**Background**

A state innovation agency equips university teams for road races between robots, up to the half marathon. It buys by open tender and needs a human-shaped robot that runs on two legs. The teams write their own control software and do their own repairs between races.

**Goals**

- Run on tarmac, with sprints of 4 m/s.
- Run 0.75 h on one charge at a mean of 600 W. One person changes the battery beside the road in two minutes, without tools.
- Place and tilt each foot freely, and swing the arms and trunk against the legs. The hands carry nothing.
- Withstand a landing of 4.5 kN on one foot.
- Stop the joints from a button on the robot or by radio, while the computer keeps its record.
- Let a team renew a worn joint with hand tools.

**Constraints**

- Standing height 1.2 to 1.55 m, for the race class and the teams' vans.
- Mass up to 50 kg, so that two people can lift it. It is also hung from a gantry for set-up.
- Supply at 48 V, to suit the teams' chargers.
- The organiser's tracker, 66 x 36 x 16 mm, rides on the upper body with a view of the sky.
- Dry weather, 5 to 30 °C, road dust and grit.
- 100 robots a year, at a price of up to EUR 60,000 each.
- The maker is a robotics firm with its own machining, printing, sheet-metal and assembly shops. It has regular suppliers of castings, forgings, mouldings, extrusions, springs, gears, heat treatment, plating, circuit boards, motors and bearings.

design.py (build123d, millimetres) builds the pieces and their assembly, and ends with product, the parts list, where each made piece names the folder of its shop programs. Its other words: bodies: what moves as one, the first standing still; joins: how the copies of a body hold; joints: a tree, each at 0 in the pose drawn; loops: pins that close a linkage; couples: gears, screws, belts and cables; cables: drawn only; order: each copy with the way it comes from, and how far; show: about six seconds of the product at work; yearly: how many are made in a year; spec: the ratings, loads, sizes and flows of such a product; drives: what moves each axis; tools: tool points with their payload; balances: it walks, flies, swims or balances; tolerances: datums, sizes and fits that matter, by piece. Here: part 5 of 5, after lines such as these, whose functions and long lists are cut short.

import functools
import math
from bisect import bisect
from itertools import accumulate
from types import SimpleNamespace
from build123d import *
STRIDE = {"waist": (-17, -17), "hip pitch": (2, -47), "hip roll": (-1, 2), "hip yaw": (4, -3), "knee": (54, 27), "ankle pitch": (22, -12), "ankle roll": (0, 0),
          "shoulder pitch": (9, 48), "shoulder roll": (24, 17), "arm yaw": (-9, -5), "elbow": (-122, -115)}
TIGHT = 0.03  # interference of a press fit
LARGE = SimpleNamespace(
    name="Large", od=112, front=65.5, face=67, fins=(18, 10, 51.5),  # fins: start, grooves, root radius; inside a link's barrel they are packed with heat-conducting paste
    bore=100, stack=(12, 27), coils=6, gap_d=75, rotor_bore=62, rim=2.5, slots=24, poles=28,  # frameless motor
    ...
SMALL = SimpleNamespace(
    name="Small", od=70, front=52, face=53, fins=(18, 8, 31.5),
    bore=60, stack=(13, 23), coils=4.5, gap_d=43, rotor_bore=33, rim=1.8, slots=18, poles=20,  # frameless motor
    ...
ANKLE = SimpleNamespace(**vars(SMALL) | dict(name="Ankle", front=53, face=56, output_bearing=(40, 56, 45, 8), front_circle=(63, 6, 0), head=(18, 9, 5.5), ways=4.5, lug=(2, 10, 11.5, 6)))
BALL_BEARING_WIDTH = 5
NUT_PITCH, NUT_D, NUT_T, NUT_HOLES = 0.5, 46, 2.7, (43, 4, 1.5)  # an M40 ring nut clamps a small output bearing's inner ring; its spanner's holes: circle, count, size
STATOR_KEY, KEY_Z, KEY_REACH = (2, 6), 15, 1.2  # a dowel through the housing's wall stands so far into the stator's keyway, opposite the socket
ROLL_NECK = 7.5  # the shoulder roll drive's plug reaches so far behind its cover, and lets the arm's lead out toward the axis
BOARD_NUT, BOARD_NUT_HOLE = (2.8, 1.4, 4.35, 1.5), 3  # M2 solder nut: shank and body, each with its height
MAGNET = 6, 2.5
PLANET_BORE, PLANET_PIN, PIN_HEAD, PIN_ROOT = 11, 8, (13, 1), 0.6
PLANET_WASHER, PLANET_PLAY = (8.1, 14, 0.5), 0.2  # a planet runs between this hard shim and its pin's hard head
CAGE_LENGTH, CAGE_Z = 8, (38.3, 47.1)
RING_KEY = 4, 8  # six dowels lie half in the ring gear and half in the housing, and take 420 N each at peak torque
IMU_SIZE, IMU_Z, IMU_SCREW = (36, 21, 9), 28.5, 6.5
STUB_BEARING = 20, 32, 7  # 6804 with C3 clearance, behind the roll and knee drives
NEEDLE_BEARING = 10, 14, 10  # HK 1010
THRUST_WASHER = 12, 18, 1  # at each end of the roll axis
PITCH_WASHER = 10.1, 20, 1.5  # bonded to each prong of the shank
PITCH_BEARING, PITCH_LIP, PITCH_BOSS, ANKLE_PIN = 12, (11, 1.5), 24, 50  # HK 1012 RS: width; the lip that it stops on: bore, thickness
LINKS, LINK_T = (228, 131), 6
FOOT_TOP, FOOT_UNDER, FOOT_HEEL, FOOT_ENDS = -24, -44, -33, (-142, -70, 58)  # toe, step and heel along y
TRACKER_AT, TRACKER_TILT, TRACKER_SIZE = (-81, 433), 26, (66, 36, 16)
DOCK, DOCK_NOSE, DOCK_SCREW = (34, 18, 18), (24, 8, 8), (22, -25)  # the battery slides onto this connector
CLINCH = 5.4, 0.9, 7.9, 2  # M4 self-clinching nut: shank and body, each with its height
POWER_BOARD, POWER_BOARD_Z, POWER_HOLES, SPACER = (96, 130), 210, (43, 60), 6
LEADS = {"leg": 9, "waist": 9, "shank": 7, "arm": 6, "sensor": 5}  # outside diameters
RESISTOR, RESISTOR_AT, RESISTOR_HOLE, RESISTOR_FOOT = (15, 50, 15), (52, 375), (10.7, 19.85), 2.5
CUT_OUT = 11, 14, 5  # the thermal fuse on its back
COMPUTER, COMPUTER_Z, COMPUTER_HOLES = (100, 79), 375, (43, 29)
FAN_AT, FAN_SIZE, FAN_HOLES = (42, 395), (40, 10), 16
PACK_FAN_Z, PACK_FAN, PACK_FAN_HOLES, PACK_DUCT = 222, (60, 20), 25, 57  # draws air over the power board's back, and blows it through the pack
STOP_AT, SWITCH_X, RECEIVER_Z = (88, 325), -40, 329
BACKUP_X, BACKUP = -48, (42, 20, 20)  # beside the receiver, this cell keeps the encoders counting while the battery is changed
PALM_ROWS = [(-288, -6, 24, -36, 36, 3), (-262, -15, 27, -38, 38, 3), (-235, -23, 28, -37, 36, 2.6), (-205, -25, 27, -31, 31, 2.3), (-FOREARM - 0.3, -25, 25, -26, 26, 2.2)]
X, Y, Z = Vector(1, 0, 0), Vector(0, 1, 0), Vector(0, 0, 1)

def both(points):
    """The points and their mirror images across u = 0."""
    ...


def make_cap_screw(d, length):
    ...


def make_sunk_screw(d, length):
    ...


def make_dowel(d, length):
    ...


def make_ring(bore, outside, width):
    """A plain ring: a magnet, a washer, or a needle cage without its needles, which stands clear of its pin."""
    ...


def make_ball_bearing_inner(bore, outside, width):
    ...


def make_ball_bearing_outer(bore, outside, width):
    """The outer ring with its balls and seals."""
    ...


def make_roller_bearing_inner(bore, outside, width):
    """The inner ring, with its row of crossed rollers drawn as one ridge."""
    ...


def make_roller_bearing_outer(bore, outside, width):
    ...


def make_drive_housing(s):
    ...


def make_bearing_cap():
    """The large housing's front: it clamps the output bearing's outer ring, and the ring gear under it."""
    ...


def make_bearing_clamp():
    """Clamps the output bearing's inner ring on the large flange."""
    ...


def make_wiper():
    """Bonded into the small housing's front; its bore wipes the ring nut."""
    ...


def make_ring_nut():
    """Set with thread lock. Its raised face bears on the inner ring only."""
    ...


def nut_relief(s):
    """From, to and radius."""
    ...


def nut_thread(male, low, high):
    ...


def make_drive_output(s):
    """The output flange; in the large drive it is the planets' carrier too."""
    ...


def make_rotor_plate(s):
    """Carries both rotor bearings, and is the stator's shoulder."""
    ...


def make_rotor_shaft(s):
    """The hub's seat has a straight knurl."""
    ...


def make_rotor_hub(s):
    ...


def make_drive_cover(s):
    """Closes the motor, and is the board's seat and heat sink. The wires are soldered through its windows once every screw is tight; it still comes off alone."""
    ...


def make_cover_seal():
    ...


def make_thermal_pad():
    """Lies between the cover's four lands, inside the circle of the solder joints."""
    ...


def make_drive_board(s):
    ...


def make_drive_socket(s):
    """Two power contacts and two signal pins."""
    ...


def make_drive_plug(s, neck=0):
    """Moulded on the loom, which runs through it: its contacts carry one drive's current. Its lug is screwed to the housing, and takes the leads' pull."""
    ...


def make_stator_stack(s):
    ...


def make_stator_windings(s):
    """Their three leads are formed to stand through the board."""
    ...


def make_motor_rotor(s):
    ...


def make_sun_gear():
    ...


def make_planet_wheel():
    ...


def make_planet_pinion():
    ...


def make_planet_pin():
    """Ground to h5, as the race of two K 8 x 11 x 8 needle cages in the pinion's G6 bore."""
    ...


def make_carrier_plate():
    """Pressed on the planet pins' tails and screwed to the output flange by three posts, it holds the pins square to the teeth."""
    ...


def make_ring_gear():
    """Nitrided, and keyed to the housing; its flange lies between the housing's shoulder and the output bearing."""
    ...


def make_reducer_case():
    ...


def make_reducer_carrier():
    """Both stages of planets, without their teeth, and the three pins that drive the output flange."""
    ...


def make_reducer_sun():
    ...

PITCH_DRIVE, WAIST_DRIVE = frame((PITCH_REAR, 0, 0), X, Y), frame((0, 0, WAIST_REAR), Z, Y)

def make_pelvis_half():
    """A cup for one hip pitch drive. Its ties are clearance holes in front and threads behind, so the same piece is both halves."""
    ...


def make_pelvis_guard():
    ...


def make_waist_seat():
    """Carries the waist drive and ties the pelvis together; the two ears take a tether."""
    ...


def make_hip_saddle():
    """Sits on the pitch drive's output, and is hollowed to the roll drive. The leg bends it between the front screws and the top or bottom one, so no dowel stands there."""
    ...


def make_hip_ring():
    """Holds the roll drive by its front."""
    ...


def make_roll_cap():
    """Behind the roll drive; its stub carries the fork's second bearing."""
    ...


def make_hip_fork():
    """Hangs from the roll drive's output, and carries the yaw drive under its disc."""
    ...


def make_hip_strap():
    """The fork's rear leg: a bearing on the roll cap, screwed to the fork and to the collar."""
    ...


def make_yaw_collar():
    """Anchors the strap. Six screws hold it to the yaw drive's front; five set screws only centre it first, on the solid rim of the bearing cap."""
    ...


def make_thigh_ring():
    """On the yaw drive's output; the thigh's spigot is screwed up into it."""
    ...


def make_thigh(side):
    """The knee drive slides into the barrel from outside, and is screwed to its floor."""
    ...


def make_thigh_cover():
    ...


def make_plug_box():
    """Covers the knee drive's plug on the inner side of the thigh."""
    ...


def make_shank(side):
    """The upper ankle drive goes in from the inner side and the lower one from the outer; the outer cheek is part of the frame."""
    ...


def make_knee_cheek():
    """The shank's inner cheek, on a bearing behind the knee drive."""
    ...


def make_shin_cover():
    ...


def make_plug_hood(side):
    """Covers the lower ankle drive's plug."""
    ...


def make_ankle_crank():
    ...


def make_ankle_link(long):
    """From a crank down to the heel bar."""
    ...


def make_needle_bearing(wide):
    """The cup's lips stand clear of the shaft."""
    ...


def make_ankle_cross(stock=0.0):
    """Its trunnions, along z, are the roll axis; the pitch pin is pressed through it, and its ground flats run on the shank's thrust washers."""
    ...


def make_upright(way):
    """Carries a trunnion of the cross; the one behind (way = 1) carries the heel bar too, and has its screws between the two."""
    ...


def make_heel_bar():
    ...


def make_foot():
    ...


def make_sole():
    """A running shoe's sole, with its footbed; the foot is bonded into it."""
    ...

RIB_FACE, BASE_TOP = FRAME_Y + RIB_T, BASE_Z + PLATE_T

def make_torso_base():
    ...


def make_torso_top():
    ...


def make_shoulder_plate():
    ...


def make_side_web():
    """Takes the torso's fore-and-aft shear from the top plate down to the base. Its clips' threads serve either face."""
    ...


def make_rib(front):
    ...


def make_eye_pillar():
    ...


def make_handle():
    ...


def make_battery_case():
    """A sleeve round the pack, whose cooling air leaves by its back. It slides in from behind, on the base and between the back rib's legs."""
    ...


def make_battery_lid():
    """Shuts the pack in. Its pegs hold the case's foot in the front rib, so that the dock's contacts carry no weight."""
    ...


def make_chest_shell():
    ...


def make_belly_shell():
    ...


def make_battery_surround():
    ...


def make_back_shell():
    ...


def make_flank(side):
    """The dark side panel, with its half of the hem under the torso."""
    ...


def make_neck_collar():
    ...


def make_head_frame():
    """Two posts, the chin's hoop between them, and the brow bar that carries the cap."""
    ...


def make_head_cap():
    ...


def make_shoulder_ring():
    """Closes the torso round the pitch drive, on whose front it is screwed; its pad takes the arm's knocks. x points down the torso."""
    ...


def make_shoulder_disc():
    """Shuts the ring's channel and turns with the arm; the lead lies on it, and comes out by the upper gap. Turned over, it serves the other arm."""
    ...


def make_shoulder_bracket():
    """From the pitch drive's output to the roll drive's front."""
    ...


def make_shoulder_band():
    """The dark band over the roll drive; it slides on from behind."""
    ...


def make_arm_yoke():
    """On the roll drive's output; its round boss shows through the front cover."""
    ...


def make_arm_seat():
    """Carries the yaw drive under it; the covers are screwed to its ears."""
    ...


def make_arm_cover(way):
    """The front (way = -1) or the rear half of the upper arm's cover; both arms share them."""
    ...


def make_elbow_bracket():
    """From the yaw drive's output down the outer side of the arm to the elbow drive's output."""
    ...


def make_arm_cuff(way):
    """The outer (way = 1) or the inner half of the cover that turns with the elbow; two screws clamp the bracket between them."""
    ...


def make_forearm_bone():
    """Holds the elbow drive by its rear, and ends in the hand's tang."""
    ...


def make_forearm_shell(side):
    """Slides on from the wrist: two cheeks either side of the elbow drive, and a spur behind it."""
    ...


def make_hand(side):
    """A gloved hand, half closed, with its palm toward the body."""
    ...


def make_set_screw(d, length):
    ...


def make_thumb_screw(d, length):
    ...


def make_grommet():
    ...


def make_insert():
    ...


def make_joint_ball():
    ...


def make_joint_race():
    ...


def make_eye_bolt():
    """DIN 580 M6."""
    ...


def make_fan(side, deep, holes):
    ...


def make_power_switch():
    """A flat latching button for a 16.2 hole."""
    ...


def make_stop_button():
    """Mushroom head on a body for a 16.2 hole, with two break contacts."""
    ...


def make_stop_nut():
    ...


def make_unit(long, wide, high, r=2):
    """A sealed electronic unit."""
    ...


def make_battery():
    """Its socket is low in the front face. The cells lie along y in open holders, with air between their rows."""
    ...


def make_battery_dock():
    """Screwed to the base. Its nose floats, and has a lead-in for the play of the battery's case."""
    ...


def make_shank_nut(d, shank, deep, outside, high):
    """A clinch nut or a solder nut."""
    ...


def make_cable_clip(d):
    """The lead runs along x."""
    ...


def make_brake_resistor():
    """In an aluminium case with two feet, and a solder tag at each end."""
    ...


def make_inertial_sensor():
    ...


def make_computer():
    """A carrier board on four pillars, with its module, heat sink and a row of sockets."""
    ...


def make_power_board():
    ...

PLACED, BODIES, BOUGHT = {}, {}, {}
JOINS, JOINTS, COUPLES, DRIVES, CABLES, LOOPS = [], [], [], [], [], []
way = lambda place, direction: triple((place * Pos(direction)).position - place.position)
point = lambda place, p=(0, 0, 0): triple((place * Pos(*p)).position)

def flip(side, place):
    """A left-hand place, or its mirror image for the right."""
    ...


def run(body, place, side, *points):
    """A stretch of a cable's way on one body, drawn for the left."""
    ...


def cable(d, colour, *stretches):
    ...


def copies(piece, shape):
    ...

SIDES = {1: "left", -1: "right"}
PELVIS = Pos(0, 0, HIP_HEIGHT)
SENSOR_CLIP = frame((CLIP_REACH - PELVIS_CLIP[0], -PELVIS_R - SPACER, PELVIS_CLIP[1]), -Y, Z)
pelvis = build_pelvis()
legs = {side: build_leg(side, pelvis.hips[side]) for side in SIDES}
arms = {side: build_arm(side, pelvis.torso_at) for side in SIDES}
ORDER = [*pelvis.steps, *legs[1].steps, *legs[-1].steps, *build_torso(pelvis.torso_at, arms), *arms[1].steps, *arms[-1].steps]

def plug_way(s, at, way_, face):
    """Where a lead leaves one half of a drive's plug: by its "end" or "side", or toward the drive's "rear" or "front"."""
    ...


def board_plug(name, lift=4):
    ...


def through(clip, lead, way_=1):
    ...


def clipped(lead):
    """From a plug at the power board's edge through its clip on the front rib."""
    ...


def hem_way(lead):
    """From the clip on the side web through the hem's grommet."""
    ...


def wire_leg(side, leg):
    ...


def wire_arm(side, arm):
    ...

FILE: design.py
def wire_trunk():
    torso, hips, d = functools.partial(run, "torso", pelvis.torso_at, 1), functools.partial(run, "pelvis", PELVIS, 1), LEADS["waist"]
    left, right = (flip(side, PITCH_DRIVE) for side in SIDES)
    # the bight behind the waist is 300 long, and its full turn takes 255
    cable(d, "black", torso(*clipped("waist"), (92, -50, 180), (100, -31, 183), (94, -9, 174), *hem_way("waist"), (92, 4, 82), (89, 34, 66)),
          hips((93, 39, 65), (96, 65, 55), (90, 88, 21), (58, 90, 3), (27, 81, 22), (17, 72, 50), plug_way(LARGE, WAIST_DRIVE, -1, "rear")))
    cable(d, "black", hips(plug_way(LARGE, WAIST_DRIVE, 1, "end"), (-8, 93, 62), (-8, 103, 39), (-8, 93, 16), plug_way(LARGE, right, -1, "end")))
    cable(d, "black", hips(plug_way(LARGE, right, 1, "front"), (-29, 78, -14), (-33, 96, -24), (-12, 118, -36), (12, 118, -36), (33, 96, -24), (29, 78, -14), plug_way(LARGE, left, -1, "front")))
    cable(LEADS["sensor"], "white", run("torso", pelvis.torso_at, -1, *clipped("sensor"), (87, -55, 178), (101, -29, 181), (89, -6, 169), *hem_way("sensor"), (93, 11, 102), (84, 35, 92)),
          hips((-53, 52, 81), (-53, 29, 71), (-65, -8, 72), (-67, -49, 70), (-46, -66, 64), (-25, -68, 34), *through(SENSOR_CLIP, "sensor", -1),
               (-27, -68, -8), (-22, -68, -23), (-8, -68, -29), (6, -67, -23), (12, -66, -8), (12, -64, IMU_Z - IMU_SIZE[1] / 2)))
    for u, colour in ((5.5, "red"), (-5.5, "black")):
        beside = math.copysign(PACK_FAN[0] / 2 + 5, u)
        cable(5, colour, torso((u, *board_plug("battery", 5)[1:]), (u, -59, 294), (1.4 * u, -51, 307), (2.4 * u, -38, 308), (4.2 * u, -29, 293), (beside, -28, 260), (beside, -28, 230), (beside, -28, 196),
                               (4.8 * u, -27, 180), (2 * u, -25.5, 171), (u, -25, BASE_TOP + DOCK[2])))
    socket_z, (x, z) = COMPUTER_Z - COMPUTER[1] / 2, RESISTOR_AT
    cable(3, "red", torso(board_plug("computer", 7), (18, -69, 277), (20, -64, 293), (24, -44, 303), (27, -32, 318), (27, -31, socket_z)))
    cable(3, "grey", torso(board_plug("bus", 6), (0, -70, 157), (-2, -80, 180), (-6, -84, 230), (-12, -78, 286), (-12, -50, 306), (-11, -33, 320), (-9, -31, socket_z)))
    cable(2.5, "grey", torso(board_plug("receiver", 7), (-30, -68, 276), (-25, -67, 292), (-19, -56, 308), (-18, -53, RECEIVER_Z - 10)))
    cable(2.5, "grey", torso(board_plug("backup", 7), (-44, -64, 275), (-50, -62, 291), (-49, -58, 306), (BACKUP_X, -RIB_FACE - BACKUP[2] / 2, RECEIVER_Z - BACKUP[1] / 2)))
    cable(2.5, "grey", torso(board_plug("status", 6), (-20, -70, 192), (-19, -79, 208), (-16, -82, 235), (-17, -77, 286), (-18, -50, 309), (-25, -33, 320), (-27, -31, socket_z)))
    cable(3, "blue", torso((13, -27, BASE_TOP + DOCK[2]), (16, -31, 168), (34, -37, 182), (38, -37, 200), (38, -37, 255), (28, -23, 285), (12, -24, 312), (9, -31, socket_z)))
    tag_y, tag = -RIB_FACE - RESISTOR[2] / 2, RESISTOR[1] / 2 + 10
    fuse_y, fuse = -RIB_FACE - RESISTOR[2] - CUT_OUT[2] / 2, CUT_OUT[1] / 2
    cable(2.2, "orange", torso(board_plug("brake", 14), (33, -76, 166), (36, -78, 200), (40, -76, 260), (49, -60, 315), (x, tag_y, z - tag)))
    cable(2.2, "orange", torso(board_plug("brake", 14), (36, -76, 166), (39, -78, 200), (46, -76, 260), (x, -67, 335), (x, fuse_y, z - fuse)))
    cable(2.2, "orange", torso((x, fuse_y, z + fuse), (x, -68, 398), (x, -71, 412), (x, -68, 419), (x, -62, 421), (x, -56, 417), (x, tag_y, z + tag)))
    for apart, colour in ((-1.25, "red"), (1.25, "black")):
        lead = lambda *points: torso(*[(u + apart, v, z) for u, v, z in points])
        cable(2.4, "yellow", lead(board_plug("stop", 7), (30, -69, 277), (31, -64, 292), (32, -40, 297), (24, 0, 310), (4, 40, 324), (0, STOP_AT[0] - 28, STOP_AT[1])))  # a pair for each contact
        cable(1.2, "green", lead(board_plug("switch", 7), (-31, -70, 192), (-32, -76, 208), (-36, -76, 260), (-42, -58, 292), (-44, -30, 302), (-43, 10, 314), (SWITCH_X, 44, 324), (SWITCH_X, STOP_AT[0] - 28, STOP_AT[1])))
        for u, z in both([FAN_AT]):
            cable(1.2, colour, lead(board_plug("fans", 7), (-18, -67, 276), (-20, -60, 289), (-22, -40, 296), (u / 2 - 12, 0, 320), (u, 36, 346), (u, 51, 361), (u, 52, z - FAN_SIZE[0] / 2)))
        cable(1.2, colour, lead(board_plug("fans", 7), (-18, -66, 275), (-19, -58, 285), (-18, -42, 284), (-15, -35, 268), (-15, -35, PACK_FAN_Z + PACK_FAN[0] / 2)))


for side in SIDES:
    wire_leg(side, legs[side])
    wire_arm(side, arms[side])
wire_trunk()


# A running stride in eight beats: hip pitch, knee and ankle pitch of one leg; the other is four beats behind, and each arm swings against its leg.
GAIT = [(-47, 27, -12), (-32, 46, -14), (-8, 50, -26), (10, 48, 5), (2, 54, 22), (-12, 100, 22), (-48, 105, 5), (-66, 62, -8)]


def beat(k):
    swing = math.cos(math.pi * k / 4)
    angles = {"waist": STRIDE["waist"][0] * (swing - 1)}
    for side, name in SIDES.items():
        own = swing * -side
        values = dict(zip(("hip pitch", "knee", "ankle pitch"), GAIT[(k + 4 * (side > 0)) % 8]))
        values |= {"hip roll": 2 + 3 * own, "hip yaw": -6 * own, "ankle roll": -2 - 3 * own, "shoulder pitch": 10 + 45 * own, "shoulder roll": 20 - 5 * own, "arm yaw": 10 * own - 8, "elbow": 18 * own - 106}
        angles |= {f"{name} {kind}": round(value - STRIDE[kind][side < 0], 1) for kind, value in values.items()}
    return {"move": {name: round(angle, 1) for name, angle in angles.items()}, "seconds": 0.25, "steady": True}


if __name__ == "__main__":
    assembly = Compound(children=[
        *copies("Large housing", make_drive_housing(LARGE)),  # Large housing
        *copies("Large output flange", make_drive_output(LARGE)),  # Large output flange
        *copies("Large rotor plate", make_rotor_plate(LARGE)),  # Large rotor plate
        *copies("Large rotor shaft", make_rotor_shaft(LARGE)),  # Large rotor shaft
        *copies("Large rotor hub", make_rotor_hub(LARGE)),  # Large rotor hub
        *copies("Large cover", make_drive_cover(LARGE)),  # Large cover
        *copies("Large stator stack", make_stator_stack(LARGE)),  # Large stator stack
        *copies("Large stator windings", make_stator_windings(LARGE)),  # Large stator windings
        *copies("Large motor rotor", make_motor_rotor(LARGE)),  # Large motor rotor
        *copies("Large output bearing outer ring", make_roller_bearing_outer(*LARGE.output_bearing[:2], LARGE.output_bearing[3])),  # Large output bearing outer ring
        *copies("Large output bearing inner ring", make_roller_bearing_inner(*LARGE.output_bearing[:2], LARGE.output_bearing[3])),  # Large output bearing inner ring
        *copies("Large rear rotor bearing outer ring", make_ball_bearing_outer(*LARGE.rear_bearing[:2], BALL_BEARING_WIDTH)),  # Large rear rotor bearing outer ring
        *copies("Large rear rotor bearing inner ring", make_ball_bearing_inner(*LARGE.rear_bearing[:2], BALL_BEARING_WIDTH)),  # Large rear rotor bearing inner ring
        *copies("Large front rotor bearing outer ring", make_ball_bearing_outer(*LARGE.front_bearing[:2], BALL_BEARING_WIDTH)),  # Large front rotor bearing outer ring
        *copies("Large front rotor bearing inner ring", make_ball_bearing_inner(*LARGE.front_bearing[:2], BALL_BEARING_WIDTH)),  # Large front rotor bearing inner ring
        *copies("Large dowel", make_dowel(LARGE.dowel, 10)),  # Large dowel
        *copies("Bearing cap", make_bearing_cap()),  # Bearing cap
        *copies("Bearing clamp", make_bearing_clamp()),  # Bearing clamp
        *copies("Small housing", make_drive_housing(SMALL)),  # Small housing
        *copies("Small output flange", make_drive_output(SMALL)),  # Small output flange
        *copies("Small rotor plate", make_rotor_plate(SMALL)),  # Small rotor plate
        *copies("Small rotor shaft", make_rotor_shaft(SMALL)),  # Small rotor shaft
        *copies("Small rotor hub", make_rotor_hub(SMALL)),  # Small rotor hub
        *copies("Small cover", make_drive_cover(SMALL)),  # Small cover
        *copies("Small stator stack", make_stator_stack(SMALL)),  # Small stator stack
        *copies("Small stator windings", make_stator_windings(SMALL)),  # Small stator windings
        *copies("Small motor rotor", make_motor_rotor(SMALL)),  # Small motor rotor
        *copies("Small output bearing outer ring", make_roller_bearing_outer(*SMALL.output_bearing[:2], SMALL.output_bearing[3])),  # Small output bearing outer ring
        *copies("Small output bearing inner ring", make_roller_bearing_inner(*SMALL.output_bearing[:2], SMALL.output_bearing[3])),  # Small output bearing inner ring
        *copies("Small rear rotor bearing outer ring", make_ball_bearing_outer(*SMALL.rear_bearing[:2], BALL_BEARING_WIDTH)),  # Small rear rotor bearing outer ring
        *copies("Small rear rotor bearing inner ring", make_ball_bearing_inner(*SMALL.rear_bearing[:2], BALL_BEARING_WIDTH)),  # Small rear rotor bearing inner ring
        *copies("Small front rotor bearing outer ring", make_ball_bearing_outer(*SMALL.front_bearing[:2], BALL_BEARING_WIDTH)),  # Small front rotor bearing outer ring
        *copies("Small front rotor bearing inner ring", make_ball_bearing_inner(*SMALL.front_bearing[:2], BALL_BEARING_WIDTH)),  # Small front rotor bearing inner ring
        *copies("Ankle housing", make_drive_housing(ANKLE)),  # Ankle housing
        *copies("Ankle output flange", make_drive_output(ANKLE)),  # Ankle output flange
        *copies("Ankle output bearing outer ring", make_roller_bearing_outer(*ANKLE.output_bearing[:2], ANKLE.output_bearing[3])),  # Ankle output bearing outer ring
        *copies("Ankle output bearing inner ring", make_roller_bearing_inner(*ANKLE.output_bearing[:2], ANKLE.output_bearing[3])),  # Ankle output bearing inner ring
        *copies("Ring nut", make_ring_nut()),  # Ring nut
        *copies("Stator key", make_dowel(*STATOR_KEY)),  # Stator key
        *copies("Small dowel", make_dowel(SMALL.dowel, 10)),  # Small dowel
        *copies("Wiper", make_wiper()),  # Wiper
        *copies("Rotor encoder magnet", make_ring(0, *MAGNET)),  # Rotor encoder magnet
        *copies("Sun gear", make_sun_gear()),  # Sun gear
        *copies("Planet wheel", make_planet_wheel()),  # Planet wheel
        *copies("Planet pinion", make_planet_pinion()),  # Planet pinion
        *copies("Planet pin", make_planet_pin()),  # Planet pin
        *copies("Carrier plate", make_carrier_plate()),  # Carrier plate
        *copies("Planet washer", make_ring(*PLANET_WASHER)),  # Planet washer
        *copies("Ring gear", make_ring_gear()),  # Ring gear
        *copies("Ring key", make_dowel(*RING_KEY)),  # Ring key
        *copies("Needle cage", make_ring(PLANET_PIN + 2 * TIGHT, PLANET_BORE, CAGE_LENGTH)),  # Needle cage
        *copies("Reducer case", make_reducer_case()),  # Reducer case
        *copies("Reducer carrier", make_reducer_carrier()),  # Reducer carrier
        *copies("Reducer sun", make_reducer_sun()),  # Reducer sun
        *copies("Large drive socket", make_drive_socket(LARGE)),  # Large drive socket
        *copies("Large drive plug", make_drive_plug(LARGE)),  # Large drive plug
        *copies("Small drive socket", make_drive_socket(SMALL)),  # Small drive socket
        *copies("Small drive plug", make_drive_plug(SMALL)),  # Small drive plug
        *copies("Ankle drive plug", make_drive_plug(ANKLE)),  # Ankle drive plug
        *copies("Shoulder roll plug", make_drive_plug(SMALL, ROLL_NECK)),  # Shoulder roll plug
        *copies("Cover seal", make_cover_seal()),  # Cover seal
        *copies("Thermal pad", make_thermal_pad()),  # Thermal pad
        *copies("Drive board", make_drive_board(SMALL)),  # Drive board
        *copies("Large drive board", make_drive_board(LARGE)),  # Large drive board
        *copies("Board nut", make_shank_nut(2, *BOARD_NUT)),  # Board nut
        *copies("Pelvis half", make_pelvis_half()),  # Pelvis half
        *copies("Pelvis guard", make_pelvis_guard()),  # Pelvis guard
        *copies("Waist seat", make_waist_seat()),  # Waist seat
        *copies("Hip saddle", make_hip_saddle()),  # Hip saddle
        *copies("Hip ring", make_hip_ring()),  # Hip ring
        *copies("Roll cap", make_roll_cap()),  # Roll cap
        *copies("Hip fork", make_hip_fork()),  # Hip fork
        *copies("Hip strap", make_hip_strap()),  # Hip strap
        *copies("Yaw collar", make_yaw_collar()),  # Yaw collar
        *copies("Thigh ring", make_thigh_ring()),  # Thigh ring
        *copies("Left thigh", make_thigh(1)),  # Left thigh
        *copies("Right thigh", make_thigh(-1)),  # Right thigh
        *copies("Thigh cover", make_thigh_cover()),  # Thigh cover
        *copies("Plug box", make_plug_box()),  # Plug box
        *copies("Left shank", make_shank(1)),  # Left shank
        *copies("Right shank", make_shank(-1)),  # Right shank
        *copies("Knee cheek", make_knee_cheek()),  # Knee cheek
        *copies("Shin cover", make_shin_cover()),  # Shin cover
        *copies("Left plug hood", make_plug_hood(1)),  # Left plug hood
        *copies("Right plug hood", make_plug_hood(-1)),  # Right plug hood
        *copies("Ankle crank", make_ankle_crank()),  # Ankle crank
        *copies("Long ankle link", make_ankle_link(LINKS[0])),  # Long ankle link
        *copies("Short ankle link", make_ankle_link(LINKS[1])),  # Short ankle link
        *copies("Ankle cross", make_ankle_cross()),  # Ankle cross
        *copies("Front upright", make_upright(-1)),  # Front upright
        *copies("Rear upright", make_upright(1)),  # Rear upright
        *copies("Heel bar", make_heel_bar()),  # Heel bar
        *copies("Foot", make_foot()),  # Foot
        *copies("Sole", make_sole()),  # Sole
        *copies("Torso base", make_torso_base()),  # Torso base
        *copies("Torso top", make_torso_top()),  # Torso top
        *copies("Shoulder plate", make_shoulder_plate()),  # Shoulder plate
        *copies("Side web", make_side_web()),  # Side web
        *copies("Front rib", make_rib(True)),  # Front rib
        *copies("Back rib", make_rib(False)),  # Back rib
        *copies("Eye pillar", make_eye_pillar()),  # Eye pillar
        *copies("Handle", make_handle()),  # Handle
        *copies("Battery case", make_battery_case()),  # Battery case
        *copies("Battery lid", make_battery_lid()),  # Battery lid
        *copies("Chest shell", make_chest_shell()),  # Chest shell
        *copies("Belly shell", make_belly_shell()),  # Belly shell
        *copies("Back shell", make_back_shell()),  # Back shell
        *copies("Battery surround", make_battery_surround()),  # Battery surround
        *copies("Left flank", make_flank(1)),  # Left flank
        *copies("Right flank", make_flank(-1)),  # Right flank
        *copies("Neck collar", make_neck_collar()),  # Neck collar
        *copies("Head frame", make_head_frame()),  # Head frame
        *copies("Head cap", make_head_cap()),  # Head cap
        *copies("Shoulder ring", make_shoulder_ring()),  # Shoulder ring
        *copies("Shoulder disc", make_shoulder_disc()),  # Shoulder disc
        *copies("Shoulder bracket", make_shoulder_bracket()),  # Shoulder bracket
        *copies("Shoulder band", make_shoulder_band()),  # Shoulder band
        *copies("Arm yoke", make_arm_yoke()),  # Arm yoke
        *copies("Arm seat", make_arm_seat()),  # Arm seat
        *copies("Front arm cover", make_arm_cover(-1)),  # Front arm cover
        *copies("Rear arm cover", make_arm_cover(1)),  # Rear arm cover
        *copies("Elbow bracket", make_elbow_bracket()),  # Elbow bracket
        *copies("Outer arm cuff", make_arm_cuff(1)),  # Outer arm cuff
        *copies("Inner arm cuff", make_arm_cuff(-1)),  # Inner arm cuff
        *copies("Forearm bone", make_forearm_bone()),  # Forearm bone
        *copies("Left forearm shell", make_forearm_shell(1)),  # Left forearm shell
        *copies("Right forearm shell", make_forearm_shell(-1)),  # Right forearm shell
        *copies("Left hand", make_hand(1)),  # Left hand
        *copies("Right hand", make_hand(-1)),  # Right hand
        *copies("Power board", make_power_board()),  # Power board
        *copies("Stub bearing outer ring", make_ball_bearing_outer(*STUB_BEARING)),  # Stub bearing outer ring
        *copies("Stub bearing inner ring", make_ball_bearing_inner(*STUB_BEARING)),  # Stub bearing inner ring
        *copies("Needle bearing", make_needle_bearing(NEEDLE_BEARING[2])),  # Needle bearing
        *copies("Sealed needle bearing", make_needle_bearing(PITCH_BEARING)),  # Sealed needle bearing
        *copies("Pitch thrust washer", make_ring(*PITCH_WASHER)),  # Pitch thrust washer
        *copies("Thrust washer", make_ring(*THRUST_WASHER)),  # Thrust washer
        *copies("Ankle pin", make_dowel(NEEDLE_BEARING[0], ANKLE_PIN)),  # Ankle pin
        *copies("Link bearing race", make_joint_race()),  # Link bearing race
        *copies("Link bearing ball", make_joint_ball()),  # Link bearing ball
        *copies("Set screw M4x4", make_set_screw(4, 4)),  # Set screw M4x4
        *copies("Insert", make_insert()),  # Insert
        *copies("Dowel 4x10", make_dowel(4, 10)),  # Dowel 4x10
        *copies("Dowel 5x10", make_dowel(5, 10)),  # Dowel 5x10
        *copies("Thumb screw", make_thumb_screw(4, 10)),  # Thumb screw
        *copies("Clinch nut", make_shank_nut(4, *CLINCH)),  # Clinch nut
        *copies("Battery dock", make_battery_dock()),  # Battery dock
        *copies("Cable clip 5", make_cable_clip(5)),  # Cable clip 5
        *copies("Cable clip 6", make_cable_clip(6)),  # Cable clip 6
        *copies("Cable clip 7", make_cable_clip(7)),  # Cable clip 7
        *copies("Cable clip 9", make_cable_clip(9)),  # Cable clip 9
        *copies("Eye bolt", make_eye_bolt()),  # Eye bolt
        *copies("Grommet", make_grommet()),  # Grommet
        *copies("Board spacer", make_ring(3.2, 6, SPACER)),  # Board spacer
        *copies("Fan", make_fan(*FAN_SIZE, FAN_HOLES)),  # Fan
        *copies("Battery fan", make_fan(*PACK_FAN, PACK_FAN_HOLES)),  # Battery fan
        *copies("Brake resistor", make_brake_resistor()),  # Brake resistor
        *copies("Thermal fuse", make_unit(*CUT_OUT, 1)),  # Thermal fuse
        *copies("Stop button", make_stop_button()),  # Stop button
        *copies("Stop button nut", make_stop_nut()),  # Stop button nut
        *copies("Power switch", make_power_switch()),  # Power switch
        *copies("Power switch nut", make_stop_nut()),  # Power switch nut
        *copies("Battery", make_battery()),  # Battery
        *copies("Computer", make_computer()),  # Computer
        *copies("Receiver", make_unit(44, 20, 12)),  # Receiver
        *copies("Backup cell", make_unit(*BACKUP)),  # Backup cell
        *copies("Inertial sensor", make_inertial_sensor()),  # Inertial sensor
        *copies("Tracker", make_unit(*TRACKER_SIZE, 8)),  # Tracker
        *copies("Cap screw M2x6", make_cap_screw(2, 6)),  # Cap screw M2x6

        *copies("Cap screw M2x10", make_cap_screw(2, 10)),  # Cap screw M2x10
        *copies("Cap screw M3x6", make_cap_screw(3, 6)),  # Cap screw M3x6
        *copies("Cap screw M3x8", make_cap_screw(3, 8)),  # Cap screw M3x8
        *copies("Cap screw M3x10", make_cap_screw(3, 10)),  # Cap screw M3x10
        *copies("Cap screw M3x12", make_cap_screw(3, 12)),  # Cap screw M3x12
        *copies("Cap screw M3x14", make_cap_screw(3, 14)),  # Cap screw M3x14
        *copies("Cap screw M3x16", make_cap_screw(3, 16)),  # Cap screw M3x16
        *copies("Cap screw M3x25", make_cap_screw(3, 25)),  # Cap screw M3x25
        *copies("Cap screw M4x10", make_cap_screw(4, 10)),  # Cap screw M4x10
        *copies("Cap screw M4x14", make_cap_screw(4, 14)),  # Cap screw M4x14
        *copies("Cap screw M4x16", make_cap_screw(4, 16)),  # Cap screw M4x16
        *copies("Cap screw M4x20", make_cap_screw(4, 20)),  # Cap screw M4x20
        *copies("Cap screw M5x12", make_cap_screw(5, 12)),  # Cap screw M5x12
        *copies("Cap screw M5x16", make_cap_screw(5, 16)),  # Cap screw M5x16
        *copies("Cap screw M5x22", make_cap_screw(5, 22)),  # Cap screw M5x22
        *copies("Cap screw M5x25", make_cap_screw(5, 25)),  # Cap screw M5x25
        *copies("Cap screw M5x30", make_cap_screw(5, 30)),  # Cap screw M5x30
        *copies("Cap screw M6x16", make_cap_screw(6, 16)),  # Cap screw M6x16
        *copies("Cap screw M6x20", make_cap_screw(6, 20)),  # Cap screw M6x20
        *copies("Countersunk screw M2x6", make_sunk_screw(2, 6)),  # Countersunk screw M2x6
        *copies("Countersunk screw M3x6", make_sunk_screw(3, 6)),  # Countersunk screw M3x6
        *copies("Countersunk screw M3x8", make_sunk_screw(3, 8)),  # Countersunk screw M3x8
        *copies("Countersunk screw M3x10", make_sunk_screw(3, 10)),  # Countersunk screw M3x10
        *copies("Countersunk screw M3x12", make_sunk_screw(3, 12)),  # Countersunk screw M3x12
        *copies("Countersunk screw M3x16", make_sunk_screw(3, 16)),  # Countersunk screw M3x16
        *copies("Countersunk screw M4x10", make_sunk_screw(4, 10)),  # Countersunk screw M4x10
        *copies("Countersunk screw M4x12", make_sunk_screw(4, 12)),  # Countersunk screw M4x12
        *copies("Countersunk screw M4x14", make_sunk_screw(4, 14)),  # Countersunk screw M4x14
        *copies("Countersunk screw M4x16", make_sunk_screw(4, 16)),  # Countersunk screw M4x16
        *copies("Countersunk screw M4x20", make_sunk_screw(4, 20)),  # Countersunk screw M4x20
        *copies("Countersunk screw M4x30", make_sunk_screw(4, 30)),  # Countersunk screw M4x30
        *copies("Countersunk screw M5x16", make_sunk_screw(5, 16)),  # Countersunk screw M5x16
        *copies("Countersunk screw M5x20", make_sunk_screw(5, 20)),  # Countersunk screw M5x20
    ])

product = {
    "name": "Running humanoid robot",
    "yearly": 100,
    "pieces": {
        "Large housing": {"folder": "large_housing", "material": "aluminium 6061-T6", "finish": "aluminium"},
        "Large output flange": {"folder": "large_output_flange", "material": "aluminium 7075-T6", "finish": "aluminium"},
        "Large rotor plate": {"folder": "large_rotor_plate", "material": "aluminium 6061-T6", "finish": "aluminium"},
        "Large rotor shaft": {"folder": "large_rotor_shaft", "material": "alloy steel 42CrMo4", "finish": "steel"},
        "Large rotor hub": {"folder": "large_rotor_hub", "material": "aluminium 7075-T6", "finish": "aluminium"},
        "Large cover": {"folder": "large_cover", "material": "aluminium 6061-T6", "finish": "aluminium"},
        "Large stator stack": {"bought": "frameless torque motor 100 x 15, bore 62, 2.4 N m, 6.7 N m peak, 4800 rpm at 48 V, with thermistor", "material": "laminated silicon steel", "finish": "steel", "grams": 255},
        "Large stator windings": {"bought": "frameless torque motor 100 x 15, bore 62, 2.4 N m, 6.7 N m peak, 4800 rpm at 48 V, with thermistor", "material": "copper, potted", "finish": "copper", "grams": 250},
        "Large motor rotor": {"bought": "frameless torque motor 100 x 15, bore 62, 2.4 N m, 6.7 N m peak, 4800 rpm at 48 V, with thermistor", "material": "steel ring with neodymium magnets", "finish": "nickel", "grams": 177},
        "Large output bearing outer ring": {"bought": "crossed roller bearing 80 x 96 x 8, sealed, full complement, 15.5 kN", "material": "bearing steel", "finish": "ground steel", "grams": 67},
        "Large output bearing inner ring": {"bought": "crossed roller bearing 80 x 96 x 8, sealed, full complement, 15.5 kN", "material": "bearing steel", "finish": "ground steel", "grams": 57},
        "Large rear rotor bearing outer ring": {"bought": "BEARING 6802"},
        "Large rear rotor bearing inner ring": {"bought": "BEARING 6802"},
        "Large front rotor bearing outer ring": {"bought": "BEARING 6801"},
        "Large front rotor bearing inner ring": {"bought": "BEARING 6801"},
        "Large dowel": {"bought": "hardened and ground dowel pin ISO 8734 5 x 10", "material": "bearing steel 100Cr6", "finish": "ground steel", "grams": 1.5},
        "Bearing cap": {"folder": "bearing_cap", "material": "aluminium 7075-T6", "finish": "aluminium"},
        "Bearing clamp": {"folder": "bearing_clamp", "material": "aluminium 7075-T6", "finish": "aluminium"},
        "Small housing": {"folder": "small_housing", "material": "aluminium 6061-T6", "finish": "aluminium"},
        "Small output flange": {"folder": "small_output_flange", "material": "aluminium 7075-T6", "finish": "aluminium", "threads": nut_thread(True, nut_relief(SMALL)[1], SMALL.face)},
        "Small rotor plate": {"folder": "small_rotor_plate", "material": "aluminium 6061-T6", "finish": "aluminium"},
        "Small rotor shaft": {"folder": "small_rotor_shaft", "material": "alloy steel 42CrMo4", "finish": "steel"},
        "Small rotor hub": {"folder": "small_rotor_hub", "material": "aluminium 7075-T6", "finish": "aluminium"},
        "Small cover": {"folder": "small_cover", "material": "aluminium 6061-T6", "finish": "aluminium"},
        "Small stator stack": {"bought": "frameless torque motor 60 x 10, bore 33, 0.5 N m, 1.4 N m peak, 4800 rpm at 48 V, with thermistor", "material": "laminated silicon steel", "finish": "steel", "grams": 68},
        "Small stator windings": {"bought": "frameless torque motor 60 x 10, bore 33, 0.5 N m, 1.4 N m peak, 4800 rpm at 48 V, with thermistor", "material": "copper, potted", "finish": "copper", "grams": 70},
        "Small motor rotor": {"bought": "frameless torque motor 60 x 10, bore 33, 0.5 N m, 1.4 N m peak, 4800 rpm at 48 V, with thermistor", "material": "steel ring with neodymium magnets", "finish": "nickel", "grams": 54},
        "Small output bearing outer ring": {"bought": "crossed roller bearing 40 x 51 x 5, 3 kN", "material": "bearing steel", "finish": "ground steel", "grams": 13},
        "Small output bearing inner ring": {"bought": "crossed roller bearing 40 x 51 x 5, 3 kN", "material": "bearing steel", "finish": "ground steel", "grams": 10},
        "Small rear rotor bearing outer ring": {"bought": "BEARING 6800"},
        "Small rear rotor bearing inner ring": {"bought": "BEARING 6800"},
        "Small front rotor bearing outer ring": {"bought": "BEARING 688"},
        "Small front rotor bearing inner ring": {"bought": "BEARING 688"},
        "Ankle housing": {"folder": "ankle_housing", "material": "aluminium 6061-T6", "finish": "aluminium"},
        "Ankle output flange": {"folder": "ankle_output_flange", "material": "aluminium 7075-T6", "finish": "aluminium", "threads": nut_thread(True, nut_relief(ANKLE)[1], ANKLE.face)},
        "Ankle output bearing outer ring": {"bought": "crossed roller bearing 40 x 56 x 8, sealed, full complement, 8 kN", "material": "bearing steel", "finish": "ground steel", "grams": 38},
        "Ankle output bearing inner ring": {"bought": "crossed roller bearing 40 x 56 x 8, sealed, full complement, 8 kN", "material": "bearing steel", "finish": "ground steel", "grams": 30},
        "Ring nut": {"folder": "ring_nut", "material": "alloy steel 42CrMo4", "finish": "blackened steel", "threads": nut_thread(False, 0, NUT_T)},
        "Stator key": {"bought": "ISO2338 2x6"},
        "Small dowel": {"bought": "ISO2338 3x10"},
        "Wiper": {"folder": "wiper", "material": "silicone", "finish": "black rubber"},
        "Rotor encoder magnet": {"bought": "disc magnet 6 x 2.5, N35SH, 1.2 T, magnetised across, for the rotor encoder", "material": "neodymium", "finish": "nickel", "grams": 0.5},
        "Sun gear": {"folder": "sun_gear", "material": "case-hardening steel 16MnCr5", "finish": "steel"},
        "Planet wheel": {"folder": "planet_wheel", "material": "case-hardening steel 16MnCr5", "finish": "steel"},
        "Planet pinion": {"folder": "planet_pinion", "material": "case-hardening steel 16MnCr5", "finish": "steel"},
        "Planet pin": {"folder": "planet_pin", "material": "case-hardening steel 16MnCr5", "finish": "steel"},
        "Carrier plate": {"folder": "carrier_plate", "material": "aluminium 7075-T6", "finish": "aluminium"},
        "Ring gear": {"folder": "ring_gear", "material": "alloy steel 42CrMo4", "finish": "steel"},
        "Ring key": {"bought": "ISO2338 4x8"},
        "Needle cage": {"bought": "needle roller bearing cage K 8 x 11 x 8, 3 kN", "material": "bearing steel", "finish": "bright steel", "grams": 1.5},
        "Planet washer": {"bought": "hardened shim washer DIN 988 8 x 14 x 0.5", "material": "spring steel", "finish": "bright steel", "grams": 0.4},
        "Reducer case": {"bought": "planetary reducer set 52 x 15, two stages, 25:1, 36 N m peak, input hexagon 4.5", "material": "steel", "finish": "steel", "grams": 62},
        "Reducer carrier": {"bought": "planetary reducer set 52 x 15, two stages, 25:1, 36 N m peak, input hexagon 4.5", "material": "steel", "finish": "steel", "grams": 66},
        "Reducer sun": {"bought": "planetary reducer set 52 x 15, two stages, 25:1, 36 N m peak, input hexagon 4.5", "material": "steel", "finish": "steel", "grams": 3},
        "Large drive socket": {"bought": "panel socket XT60 with two signal pins, keyed, 30 A, 60 A peak", "material": "pa6", "finish": "black plastic", "grams": 5},
        "Large drive plug": {"bought": "angled cable plug XT60 with two signal pins, keyed, overmoulded with a screw lug, 30 A, 60 A peak", "material": "pa6", "finish": "black plastic", "grams": 9},
        "Small drive socket": {"bought": "panel socket XT30 2+2, keyed, 15 A, 30 A peak", "material": "pa6", "finish": "black plastic", "grams": 2},
        "Small drive plug": {"bought": "angled cable plug XT30 2+2, keyed, overmoulded with a screw lug, 15 A, 30 A peak", "material": "pa6", "finish": "black plastic", "grams": 3},
        "Ankle drive plug": {"bought": "angled cable plug XT30 2+2, keyed, overmoulded with a screw lug at its side, 15 A, 30 A peak", "material": "pa6", "finish": "black plastic", "grams": 4},
        "Shoulder roll plug": {"bought": "angled cable plug XT30 2+2, keyed, overmoulded with a screw lug and a return outlet, 15 A, 30 A peak", "material": "pa6", "finish": "black plastic", "grams": 5},
        "Cover seal": {"folder": "cover_seal", "material": "PET", "finish": "#c4c6c8 plastic"},
        "Thermal pad": {"folder": "thermal_pad", "material": "silicone", "finish": "grey rubber"},
        "Drive board": {"folder": "drive_board", "material": "FR4", "finish": "green"},
        "Large drive board": {"folder": "large_drive_board", "material": "FR4", "finish": "green"},
        "Board nut": {"bought": "surface-mount solder nut M2, 4.35 x 1.5", "material": "tinned steel", "finish": "nickel", "grams": 0.2, "threads": [{"male": False, "d": 2, "pitch": 0.4, "from": [0, 0, -1.4], "to": [0, 0, 1.5]}]},
        "Pelvis half": {"folder": "pelvis_half", "material": "aluminium 7075-T6", "finish": "aluminium"},
        "Pelvis guard": {"folder": "pelvis_guard", "material": "PA12", "finish": "#141414 paint"},
        "Waist seat": {"folder": "waist_seat", "material": "aluminium 6061-T6", "finish": "aluminium"},
        "Hip saddle": {"folder": "hip_saddle", "material": "aluminium 7075-T6", "finish": "aluminium"},
        "Hip ring": {"folder": "hip_ring", "material": "aluminium 7075-T6", "finish": "aluminium"},
        "Roll cap": {"folder": "roll_cap", "material": "aluminium 7075-T6", "finish": "aluminium"},
        "Hip fork": {"folder": "hip_fork", "material": "aluminium 7075-T6", "finish": "aluminium"},
        "Hip strap": {"folder": "hip_strap", "material": "aluminium 7075-T6", "finish": "aluminium"},
        "Yaw collar": {"folder": "yaw_collar", "material": "aluminium 6061-T6", "finish": "aluminium"},
        "Thigh ring": {"folder": "thigh_ring", "material": "aluminium 7075-T6", "finish": "aluminium"},
        "Left thigh": {"folder": "left_thigh", "material": "aluminium 7075-T6", "finish": "aluminium"},
        "Right thigh": {"folder": "right_thigh", "material": "aluminium 7075-T6", "finish": "aluminium"},
        "Thigh cover": {"folder": "thigh_cover", "material": "PA12", "finish": "#cfcfca paint"},
        "Plug box": {"folder": "plug_box", "material": "PA12", "finish": "#141414 paint"},
        "Left shank": {"folder": "left_shank", "material": "aluminium 7075-T6", "finish": "aluminium"},
        "Right shank": {"folder": "right_shank", "material": "aluminium 7075-T6", "finish": "aluminium"},
        "Knee cheek": {"folder": "knee_cheek", "material": "aluminium 7075-T6", "finish": "aluminium"},
        "Shin cover": {"folder": "shin_cover", "material": "PA12", "finish": "#cfcfca paint"},
        "Left plug hood": {"folder": "left_plug_hood", "material": "PA12", "finish": "#141414 paint"},
        "Right plug hood": {"folder": "right_plug_hood", "material": "PA12", "finish": "#141414 paint"},
        "Ankle crank": {"folder": "ankle_crank", "material": "aluminium 7075-T6", "finish": "#55524e anodised aluminium"},
        "Long ankle link": {"folder": "long_ankle_link", "material": "aluminium 7075-T6", "finish": "#55524e anodised aluminium"},
        "Short ankle link": {"folder": "short_ankle_link", "material": "aluminium 7075-T6", "finish": "#55524e anodised aluminium"},
        "Ankle cross": {"folder": "ankle_cross", "material": "case-hardening steel 16MnCr5", "finish": "steel"},
        "Front upright": {"folder": "front_upright", "material": "aluminium 7075-T6", "finish": "aluminium"},
        "Rear upright": {"folder": "rear_upright", "material": "aluminium 7075-T6", "finish": "aluminium"},
        "Heel bar": {"folder": "heel_bar", "material": "alloy steel 42CrMo4", "finish": "steel"},
        "Foot": {"folder": "foot", "material": "aluminium 7075-T6", "finish": "aluminium"},
        "Sole": {"bought": "running shoe sole, size 38, EVA with a rubber tread", "material": "foam", "finish": "#f4f4f0 rubber", "grams": 130},
        "Torso base": {"folder": "torso_base", "material": "aluminium 7075-T6", "finish": "aluminium"},
        "Torso top": {"folder": "torso_top", "material": "aluminium 6061-T6", "finish": "aluminium"},
        "Shoulder plate": {"folder": "shoulder_plate", "material": "aluminium 6061-T6", "finish": "aluminium"},
        "Side web": {"folder": "side_web", "material": "aluminium 6061-T6", "finish": "aluminium"},
        "Front rib": {"folder": "front_rib", "material": "aluminium 6061-T6", "finish": "aluminium"},
        "Back rib": {"folder": "back_rib", "material": "aluminium 6061-T6", "finish": "aluminium"},
        "Eye pillar": {"folder": "eye_pillar", "material": "aluminium 6061-T6", "finish": "aluminium"},
        "Handle": {"folder": "handle", "material": "aluminium 6061-T6", "finish": "aluminium"},
        "Battery case": {"folder": "battery_case", "material": "PA12", "finish": "#2a2a2d paint"},
        "Battery lid": {"folder": "battery_lid", "material": "PA12", "finish": "#2a2a2d paint"},
        "Chest shell": {"folder": "chest_shell", "material": "PA12", "finish": "#f0f0ec paint"},
        "Belly shell": {"folder": "belly_shell", "material": "PA12", "finish": "#dcdcd8 paint"},
        "Back shell": {"folder": "back_shell", "material": "PA12", "finish": "#f0f0ec paint"},
        "Battery surround": {"folder": "battery_surround", "material": "PA12", "finish": "#f0f0ec paint"},
        "Left flank": {"folder": "left_flank", "material": "PA12", "finish": "#141414 paint"},
        "Right flank": {"folder": "right_flank", "material": "PA12", "finish": "#141414 paint"},
        "Neck collar": {"folder": "neck_collar", "material": "PA12", "finish": "#2a2a2d paint"},
        "Head frame": {"folder": "head_frame", "material": "PA12", "finish": "#cfcfca paint"},
        "Head cap": {"folder": "head_cap", "material": "PA12", "finish": "#141414 paint"},
        "Shoulder ring": {"folder": "shoulder_ring", "material": "PA12", "finish": "#2a2a2d paint"},
        "Shoulder disc": {"folder": "shoulder_disc", "material": "PA12", "finish": "#2a2a2d paint"},
        "Shoulder bracket": {"folder": "shoulder_bracket", "material": "aluminium 7075-T6", "finish": "aluminium"},
        "Shoulder band": {"folder": "shoulder_band", "material": "PA12", "finish": "#2a2a2d paint"},
        "Arm yoke": {"folder": "arm_yoke", "material": "aluminium 7075-T6", "finish": "aluminium"},
        "Arm seat": {"folder": "arm_seat", "material": "aluminium 6061-T6", "finish": "aluminium"},
        "Front arm cover": {"folder": "front_arm_cover", "material": "PA12", "finish": "#cfcfca paint"},
        "Rear arm cover": {"folder": "rear_arm_cover", "material": "PA12", "finish": "#cfcfca paint"},
        "Elbow bracket": {"folder": "elbow_bracket", "material": "aluminium 7075-T6", "finish": "black anodised aluminium"},
        "Outer arm cuff": {"folder": "outer_arm_cuff", "material": "PA12", "finish": "#cfcfca paint"},
        "Inner arm cuff": {"folder": "inner_arm_cuff", "material": "PA12", "finish": "#cfcfca paint"},
        "Forearm bone": {"folder": "forearm_bone", "material": "aluminium 7075-T6", "finish": "aluminium"},
        "Left forearm shell": {"folder": "left_forearm_shell", "material": "PA12", "finish": "#cfcfca paint"},
        "Right forearm shell": {"folder": "right_forearm_shell", "material": "PA12", "finish": "#cfcfca paint"},
        "Left hand": {"folder": "left_hand", "material": "PA12", "finish": "#1e1a1a paint"},
        "Right hand": {"folder": "right_hand", "material": "PA12", "finish": "#1e1a1a paint"},
        "Power board": {"folder": "power_board", "material": "FR4", "finish": "green"},
        "Stub bearing outer ring": {"bought": "BEARING 6804"},
        "Stub bearing inner ring": {"bought": "BEARING 6804"},
        "Needle bearing": {"bought": "drawn cup needle roller bearing HK 1010, 4.4 kN", "material": "bearing steel", "finish": "bright steel", "grams": 4},
        "Sealed needle bearing": {"bought": "drawn cup needle roller bearing HK 1012 RS, sealed outside, 4.4 kN", "material": "bearing steel", "finish": "bright steel", "grams": 4.5},
        "Pitch thrust washer": {"bought": "thrust washer 10 x 20 x 1.5, steel-backed bronze with PTFE", "material": "sintered bronze", "finish": "bronze", "grams": 2.5},
        "Thrust washer": {"bought": "thrust washer 12 x 18 x 1, oiled", "material": "sintered bronze", "finish": "bronze", "grams": 1},
        "Ankle pin": {"bought": "hardened and ground dowel pin ISO 8734 10 x 50", "material": "bearing steel 100Cr6", "finish": "ground steel", "grams": 30},
        "Link bearing race": {"bought": "spherical plain bearing GEG 6 E, tilts 21 degrees", "material": "bearing steel", "finish": "blackened steel", "grams": 3},
        "Link bearing ball": {"bought": "spherical plain bearing GEG 6 E, tilts 21 degrees", "material": "bearing steel", "finish": "bright steel", "grams": 5},
        "Set screw M4x4": {"bought": "ISO4026 M4x4"},
        "Insert": {"bought": "INSERT M3x4"},
        "Dowel 4x10": {"bought": "ISO2338 4x10"},
        "Dowel 5x10": {"bought": "ISO2338 5x10"},
        "Thumb screw": {"bought": "knurled thumb screw DIN 464 M4 x 10", "material": "stainless steel", "finish": "stainless steel", "grams": 7, "threads": [{"male": True, "d": 4, "pitch": 0.7, "from": [0, 0, 0], "to": [0, 0, -10]}]},
        "Clinch nut": {"bought": "CLINCH M4"},
        "Battery dock": {"bought": "floating blade connector for a battery, two poles and four signal pins, 60 V, 60 A, 120 A peak", "material": "PA6-GF30", "finish": "black plastic", "grams": 22},
        "Cable clip 5": {"bought": "nylon P-clip 5 mm, 8 wide, M3", "material": "PA6", "finish": "black plastic", "grams": 0.4},
        "Cable clip 6": {"bought": "nylon P-clip 6 mm, 8 wide, M3", "material": "PA6", "finish": "black plastic", "grams": 0.5},
        "Cable clip 7": {"bought": "nylon P-clip 7 mm, 8 wide, M3", "material": "PA6", "finish": "black plastic", "grams": 0.5},
        "Cable clip 9": {"bought": "nylon P-clip 9 mm, 8 wide, M3", "material": "PA6", "finish": "black plastic", "grams": 0.6},
        "Eye bolt": {"bought": "lifting eye bolt DIN 580 M6, 75 kg", "material": "stainless steel", "finish": "stainless steel", "grams": 45, "threads": [{"male": True, "d": 6, "pitch": 1, "from": [0, 0, 0], "to": [0, 0, -13]}]},
        "Grommet": {"bought": "split cable grommet 9 x 20 x 2", "material": "rubber NBR", "finish": "black rubber", "grams": 2},
        "Board spacer": {"bought": "aluminium spacer 3.2 x 6 x 6", "material": "aluminium", "finish": "aluminium", "grams": 0.3},
        "Fan": {"bought": "fan 40 x 10, 12 V 1 W", "material": "PBT-GF30", "finish": "black plastic", "grams": 15},
        "Battery fan": {"bought": "fan 60 x 20, 12 V 2 W, 35 m3/h", "material": "PBT-GF30", "finish": "black plastic", "grams": 45},
        "Brake resistor": {"bought": "wirewound resistor in an aluminium case, 2.7 ohms, 50 W, 1250 W for a second", "material": "aluminium", "finish": "aluminium", "grams": 32},
        "Thermal fuse": {"bought": "thermal fuse 136 C, 60 V DC 25 A", "material": "ceramic", "finish": "white plastic", "grams": 3},
        "Stop button": {"bought": "emergency stop button 16 mm, twist release, two break contacts, 60 V 1 A", "material": "PA6", "finish": "#c0281e plastic", "grams": 14, "threads": [{"male": True, "d": 16, "pitch": 1, "from": [0, 0, 0], "to": [0, 0, -9.5]}]},
        "Stop button nut": {"bought": "emergency stop button 16 mm, twist release, two break contacts, 60 V 1 A", "material": "PA6", "finish": "black plastic", "grams": 1, "threads": [{"male": False, "d": 16, "pitch": 1, "from": [0, 0, -2], "to": [0, 0, -6]}]},
        "Power switch": {"bought": "latching push switch 16 mm, 60 V 1 A", "material": "stainless steel", "finish": "stainless steel", "grams": 14, "threads": [{"male": True, "d": 16, "pitch": 1, "from": [0, 0, 0], "to": [0, 0, -9.5]}]},
        "Power switch nut": {"bought": "latching push switch 16 mm, 60 V 1 A", "material": "stainless steel", "finish": "stainless steel", "grams": 3, "threads": [{"male": False, "d": 16, "pitch": 1, "from": [0, 0, -2], "to": [0, 0, -6]}]},
        "Battery": {"bought": "lithium-ion battery pack 13S2P of 45 A 21700 cells, 48 V 10 Ah, 90 A peak, in open cell holders, with protection board, fuse, thermistor, SMBus and blade socket", "material": "lithium-ion cells", "finish": "#27508f plastic", "grams": 2100},
        "Computer": {"bought": "single-board computer with heat sink, five CAN ports, SMBus and a serial port, 12 V 25 W", "material": "FR4 and aluminium", "finish": "black plastic", "grams": 180},
        "Receiver": {"bought": "radio receiver 2.4 GHz with serial port and stop relay, 5 V 0.5 W", "material": "ABS", "finish": "black plastic", "grams": 14},
        "Backup cell": {"bought": "lithium-ion backup unit 42 x 20 x 20, 3.7 V 0.8 Ah, with charger and converter, 5 V 2 A for 10 minutes", "material": "ABS", "finish": "black plastic", "grams": 30},
        "Inertial sensor": {"bought": "inertial measurement unit with CAN, 9 to 60 V 0.5 W", "material": "aluminium", "finish": "aluminium", "grams": 18},
        "Tracker": {"bought": "race position tracker with its own cell", "material": "ABS", "finish": "#3c3c52 plastic", "grams": 45},
        **BOUGHT},
    "bodies": BODIES, "joins": JOINS, "joints": JOINTS, "loops": LOOPS, "couples": COUPLES, "drives": DRIVES, "order": ORDER,
    # Rails. Battery: 48 V (39 to 54.6), 60 A, 90 A peak, through its dock and a red and a black lead of 8 mm2 to the power board.
    #   The pack's board reports its cells' temperature and charge through the dock's signal pins and the blue lead; the computer slows the run from 55 C.
    #   Drive rail: the battery through the board's main switch (0.5 milliohm), fused 30 A for each leg and for waist and hips (4 mm2, 2.5 below the knee), 15 A for each arm (1.5 mm2).
    #   A leg's push-off takes 53 A for a moment, and 22 A r.m.s. over a stride. Braking charges the pack; above 57.7 V a chopper feeds the brake resistor 21 A,
    #   through a 7.5 A fuse, the orange pair and the thermal fuse on its back.
    #   12 V 4 A, from the board's step-down converter ahead of that switch: computer, three fans, inertial sensor, stop relay. From it, 5 V 0.1 A for the receiver,
    #   and 5 V 2 A through a diode into the stopped drive rail: enough for the drives' controllers and encoders, too little for their gate drivers.
    #   The backup cell is charged from the 12 V, and once that is off it feeds the same 5 V for 10 minutes.
    #   The power switch (green pair) starts that converter. Switched off, it tells the computer, which holds the converter on until it has sat the robot down and shut down.
    # Each limb has one loom of four fine-stranded ETFE cores in a PUR jacket (drive rail and a CAN pair). The power cores are 3.3, 2.7 and 2.2 across, in looms of 9, 7 and 6;
    #   the CAN cores, 1.1 across, lie in their two hollows. The loom runs through its plugs, and the last plug holds the pair's 120 ohms:
    #   leg: hip roll, hip yaw, knee, upper ankle, lower ankle.  trunk: waist, right hip pitch, left hip pitch.  arm: shoulder pitch, shoulder roll, arm yaw, elbow.
    # In each drive the board's three half bridges (100 V, 90 A peak, 40 kHz) feed the windings; it reads their thermistor by a wire pair, and the rotor's magnet by an angle chip.
    #   It counts the rotor's turns through a stop and a battery change too. After more than 10 minutes off, it takes the turn from the rest pose, which must be right within 7 degrees at each joint.
    # The five CAN pairs, the receiver's serial port, and the state of the power switch and the brake's fuses reach the computer by the grey leads; the inertial sensor shares the trunk's pair by the thin white one.
    # The stop button (yellow pairs) and the receiver's contact lie in series with the stop relay's coil: either cuts the drive rail at once, and tells the computer, which stays on.
    #   Should the rail stay up, the computer opens the pack's own switch. The rail comes back only when the operator arms it again by radio. There are no brakes.
    "cables": CABLES,
    "tolerances": {"together": [["Large output flange", "Carrier plate"]]},  # the pins' holes are reamed through both, and the two stay a pair
    "balances": True,
    "tools": [{"on": arm.hand, "at": point(arm.forearm_at, (0, 0, PALM_ROWS[1][0])), "payload_kg": 0} for arm in arms.values()],  # the hands are dummies, and carry nothing
    "show": [beat(k) for k in range(1, 25)],
    "spec": {"grams": 38000, "volts": 48, "watts": 600, "run_hours": 0.75,  # power and time are estimates, for a pack run nearly flat every 5 km; with a reserve it lasts 0.68 h
             "loads": [{"on": "Foot-1", "newtons": 4500, "way": way(PLACED["Foot"][0], Z), "at": point(PLACED["Foot"][0], (0, 0, FOOT_HEEL))}]},  # a landing
}
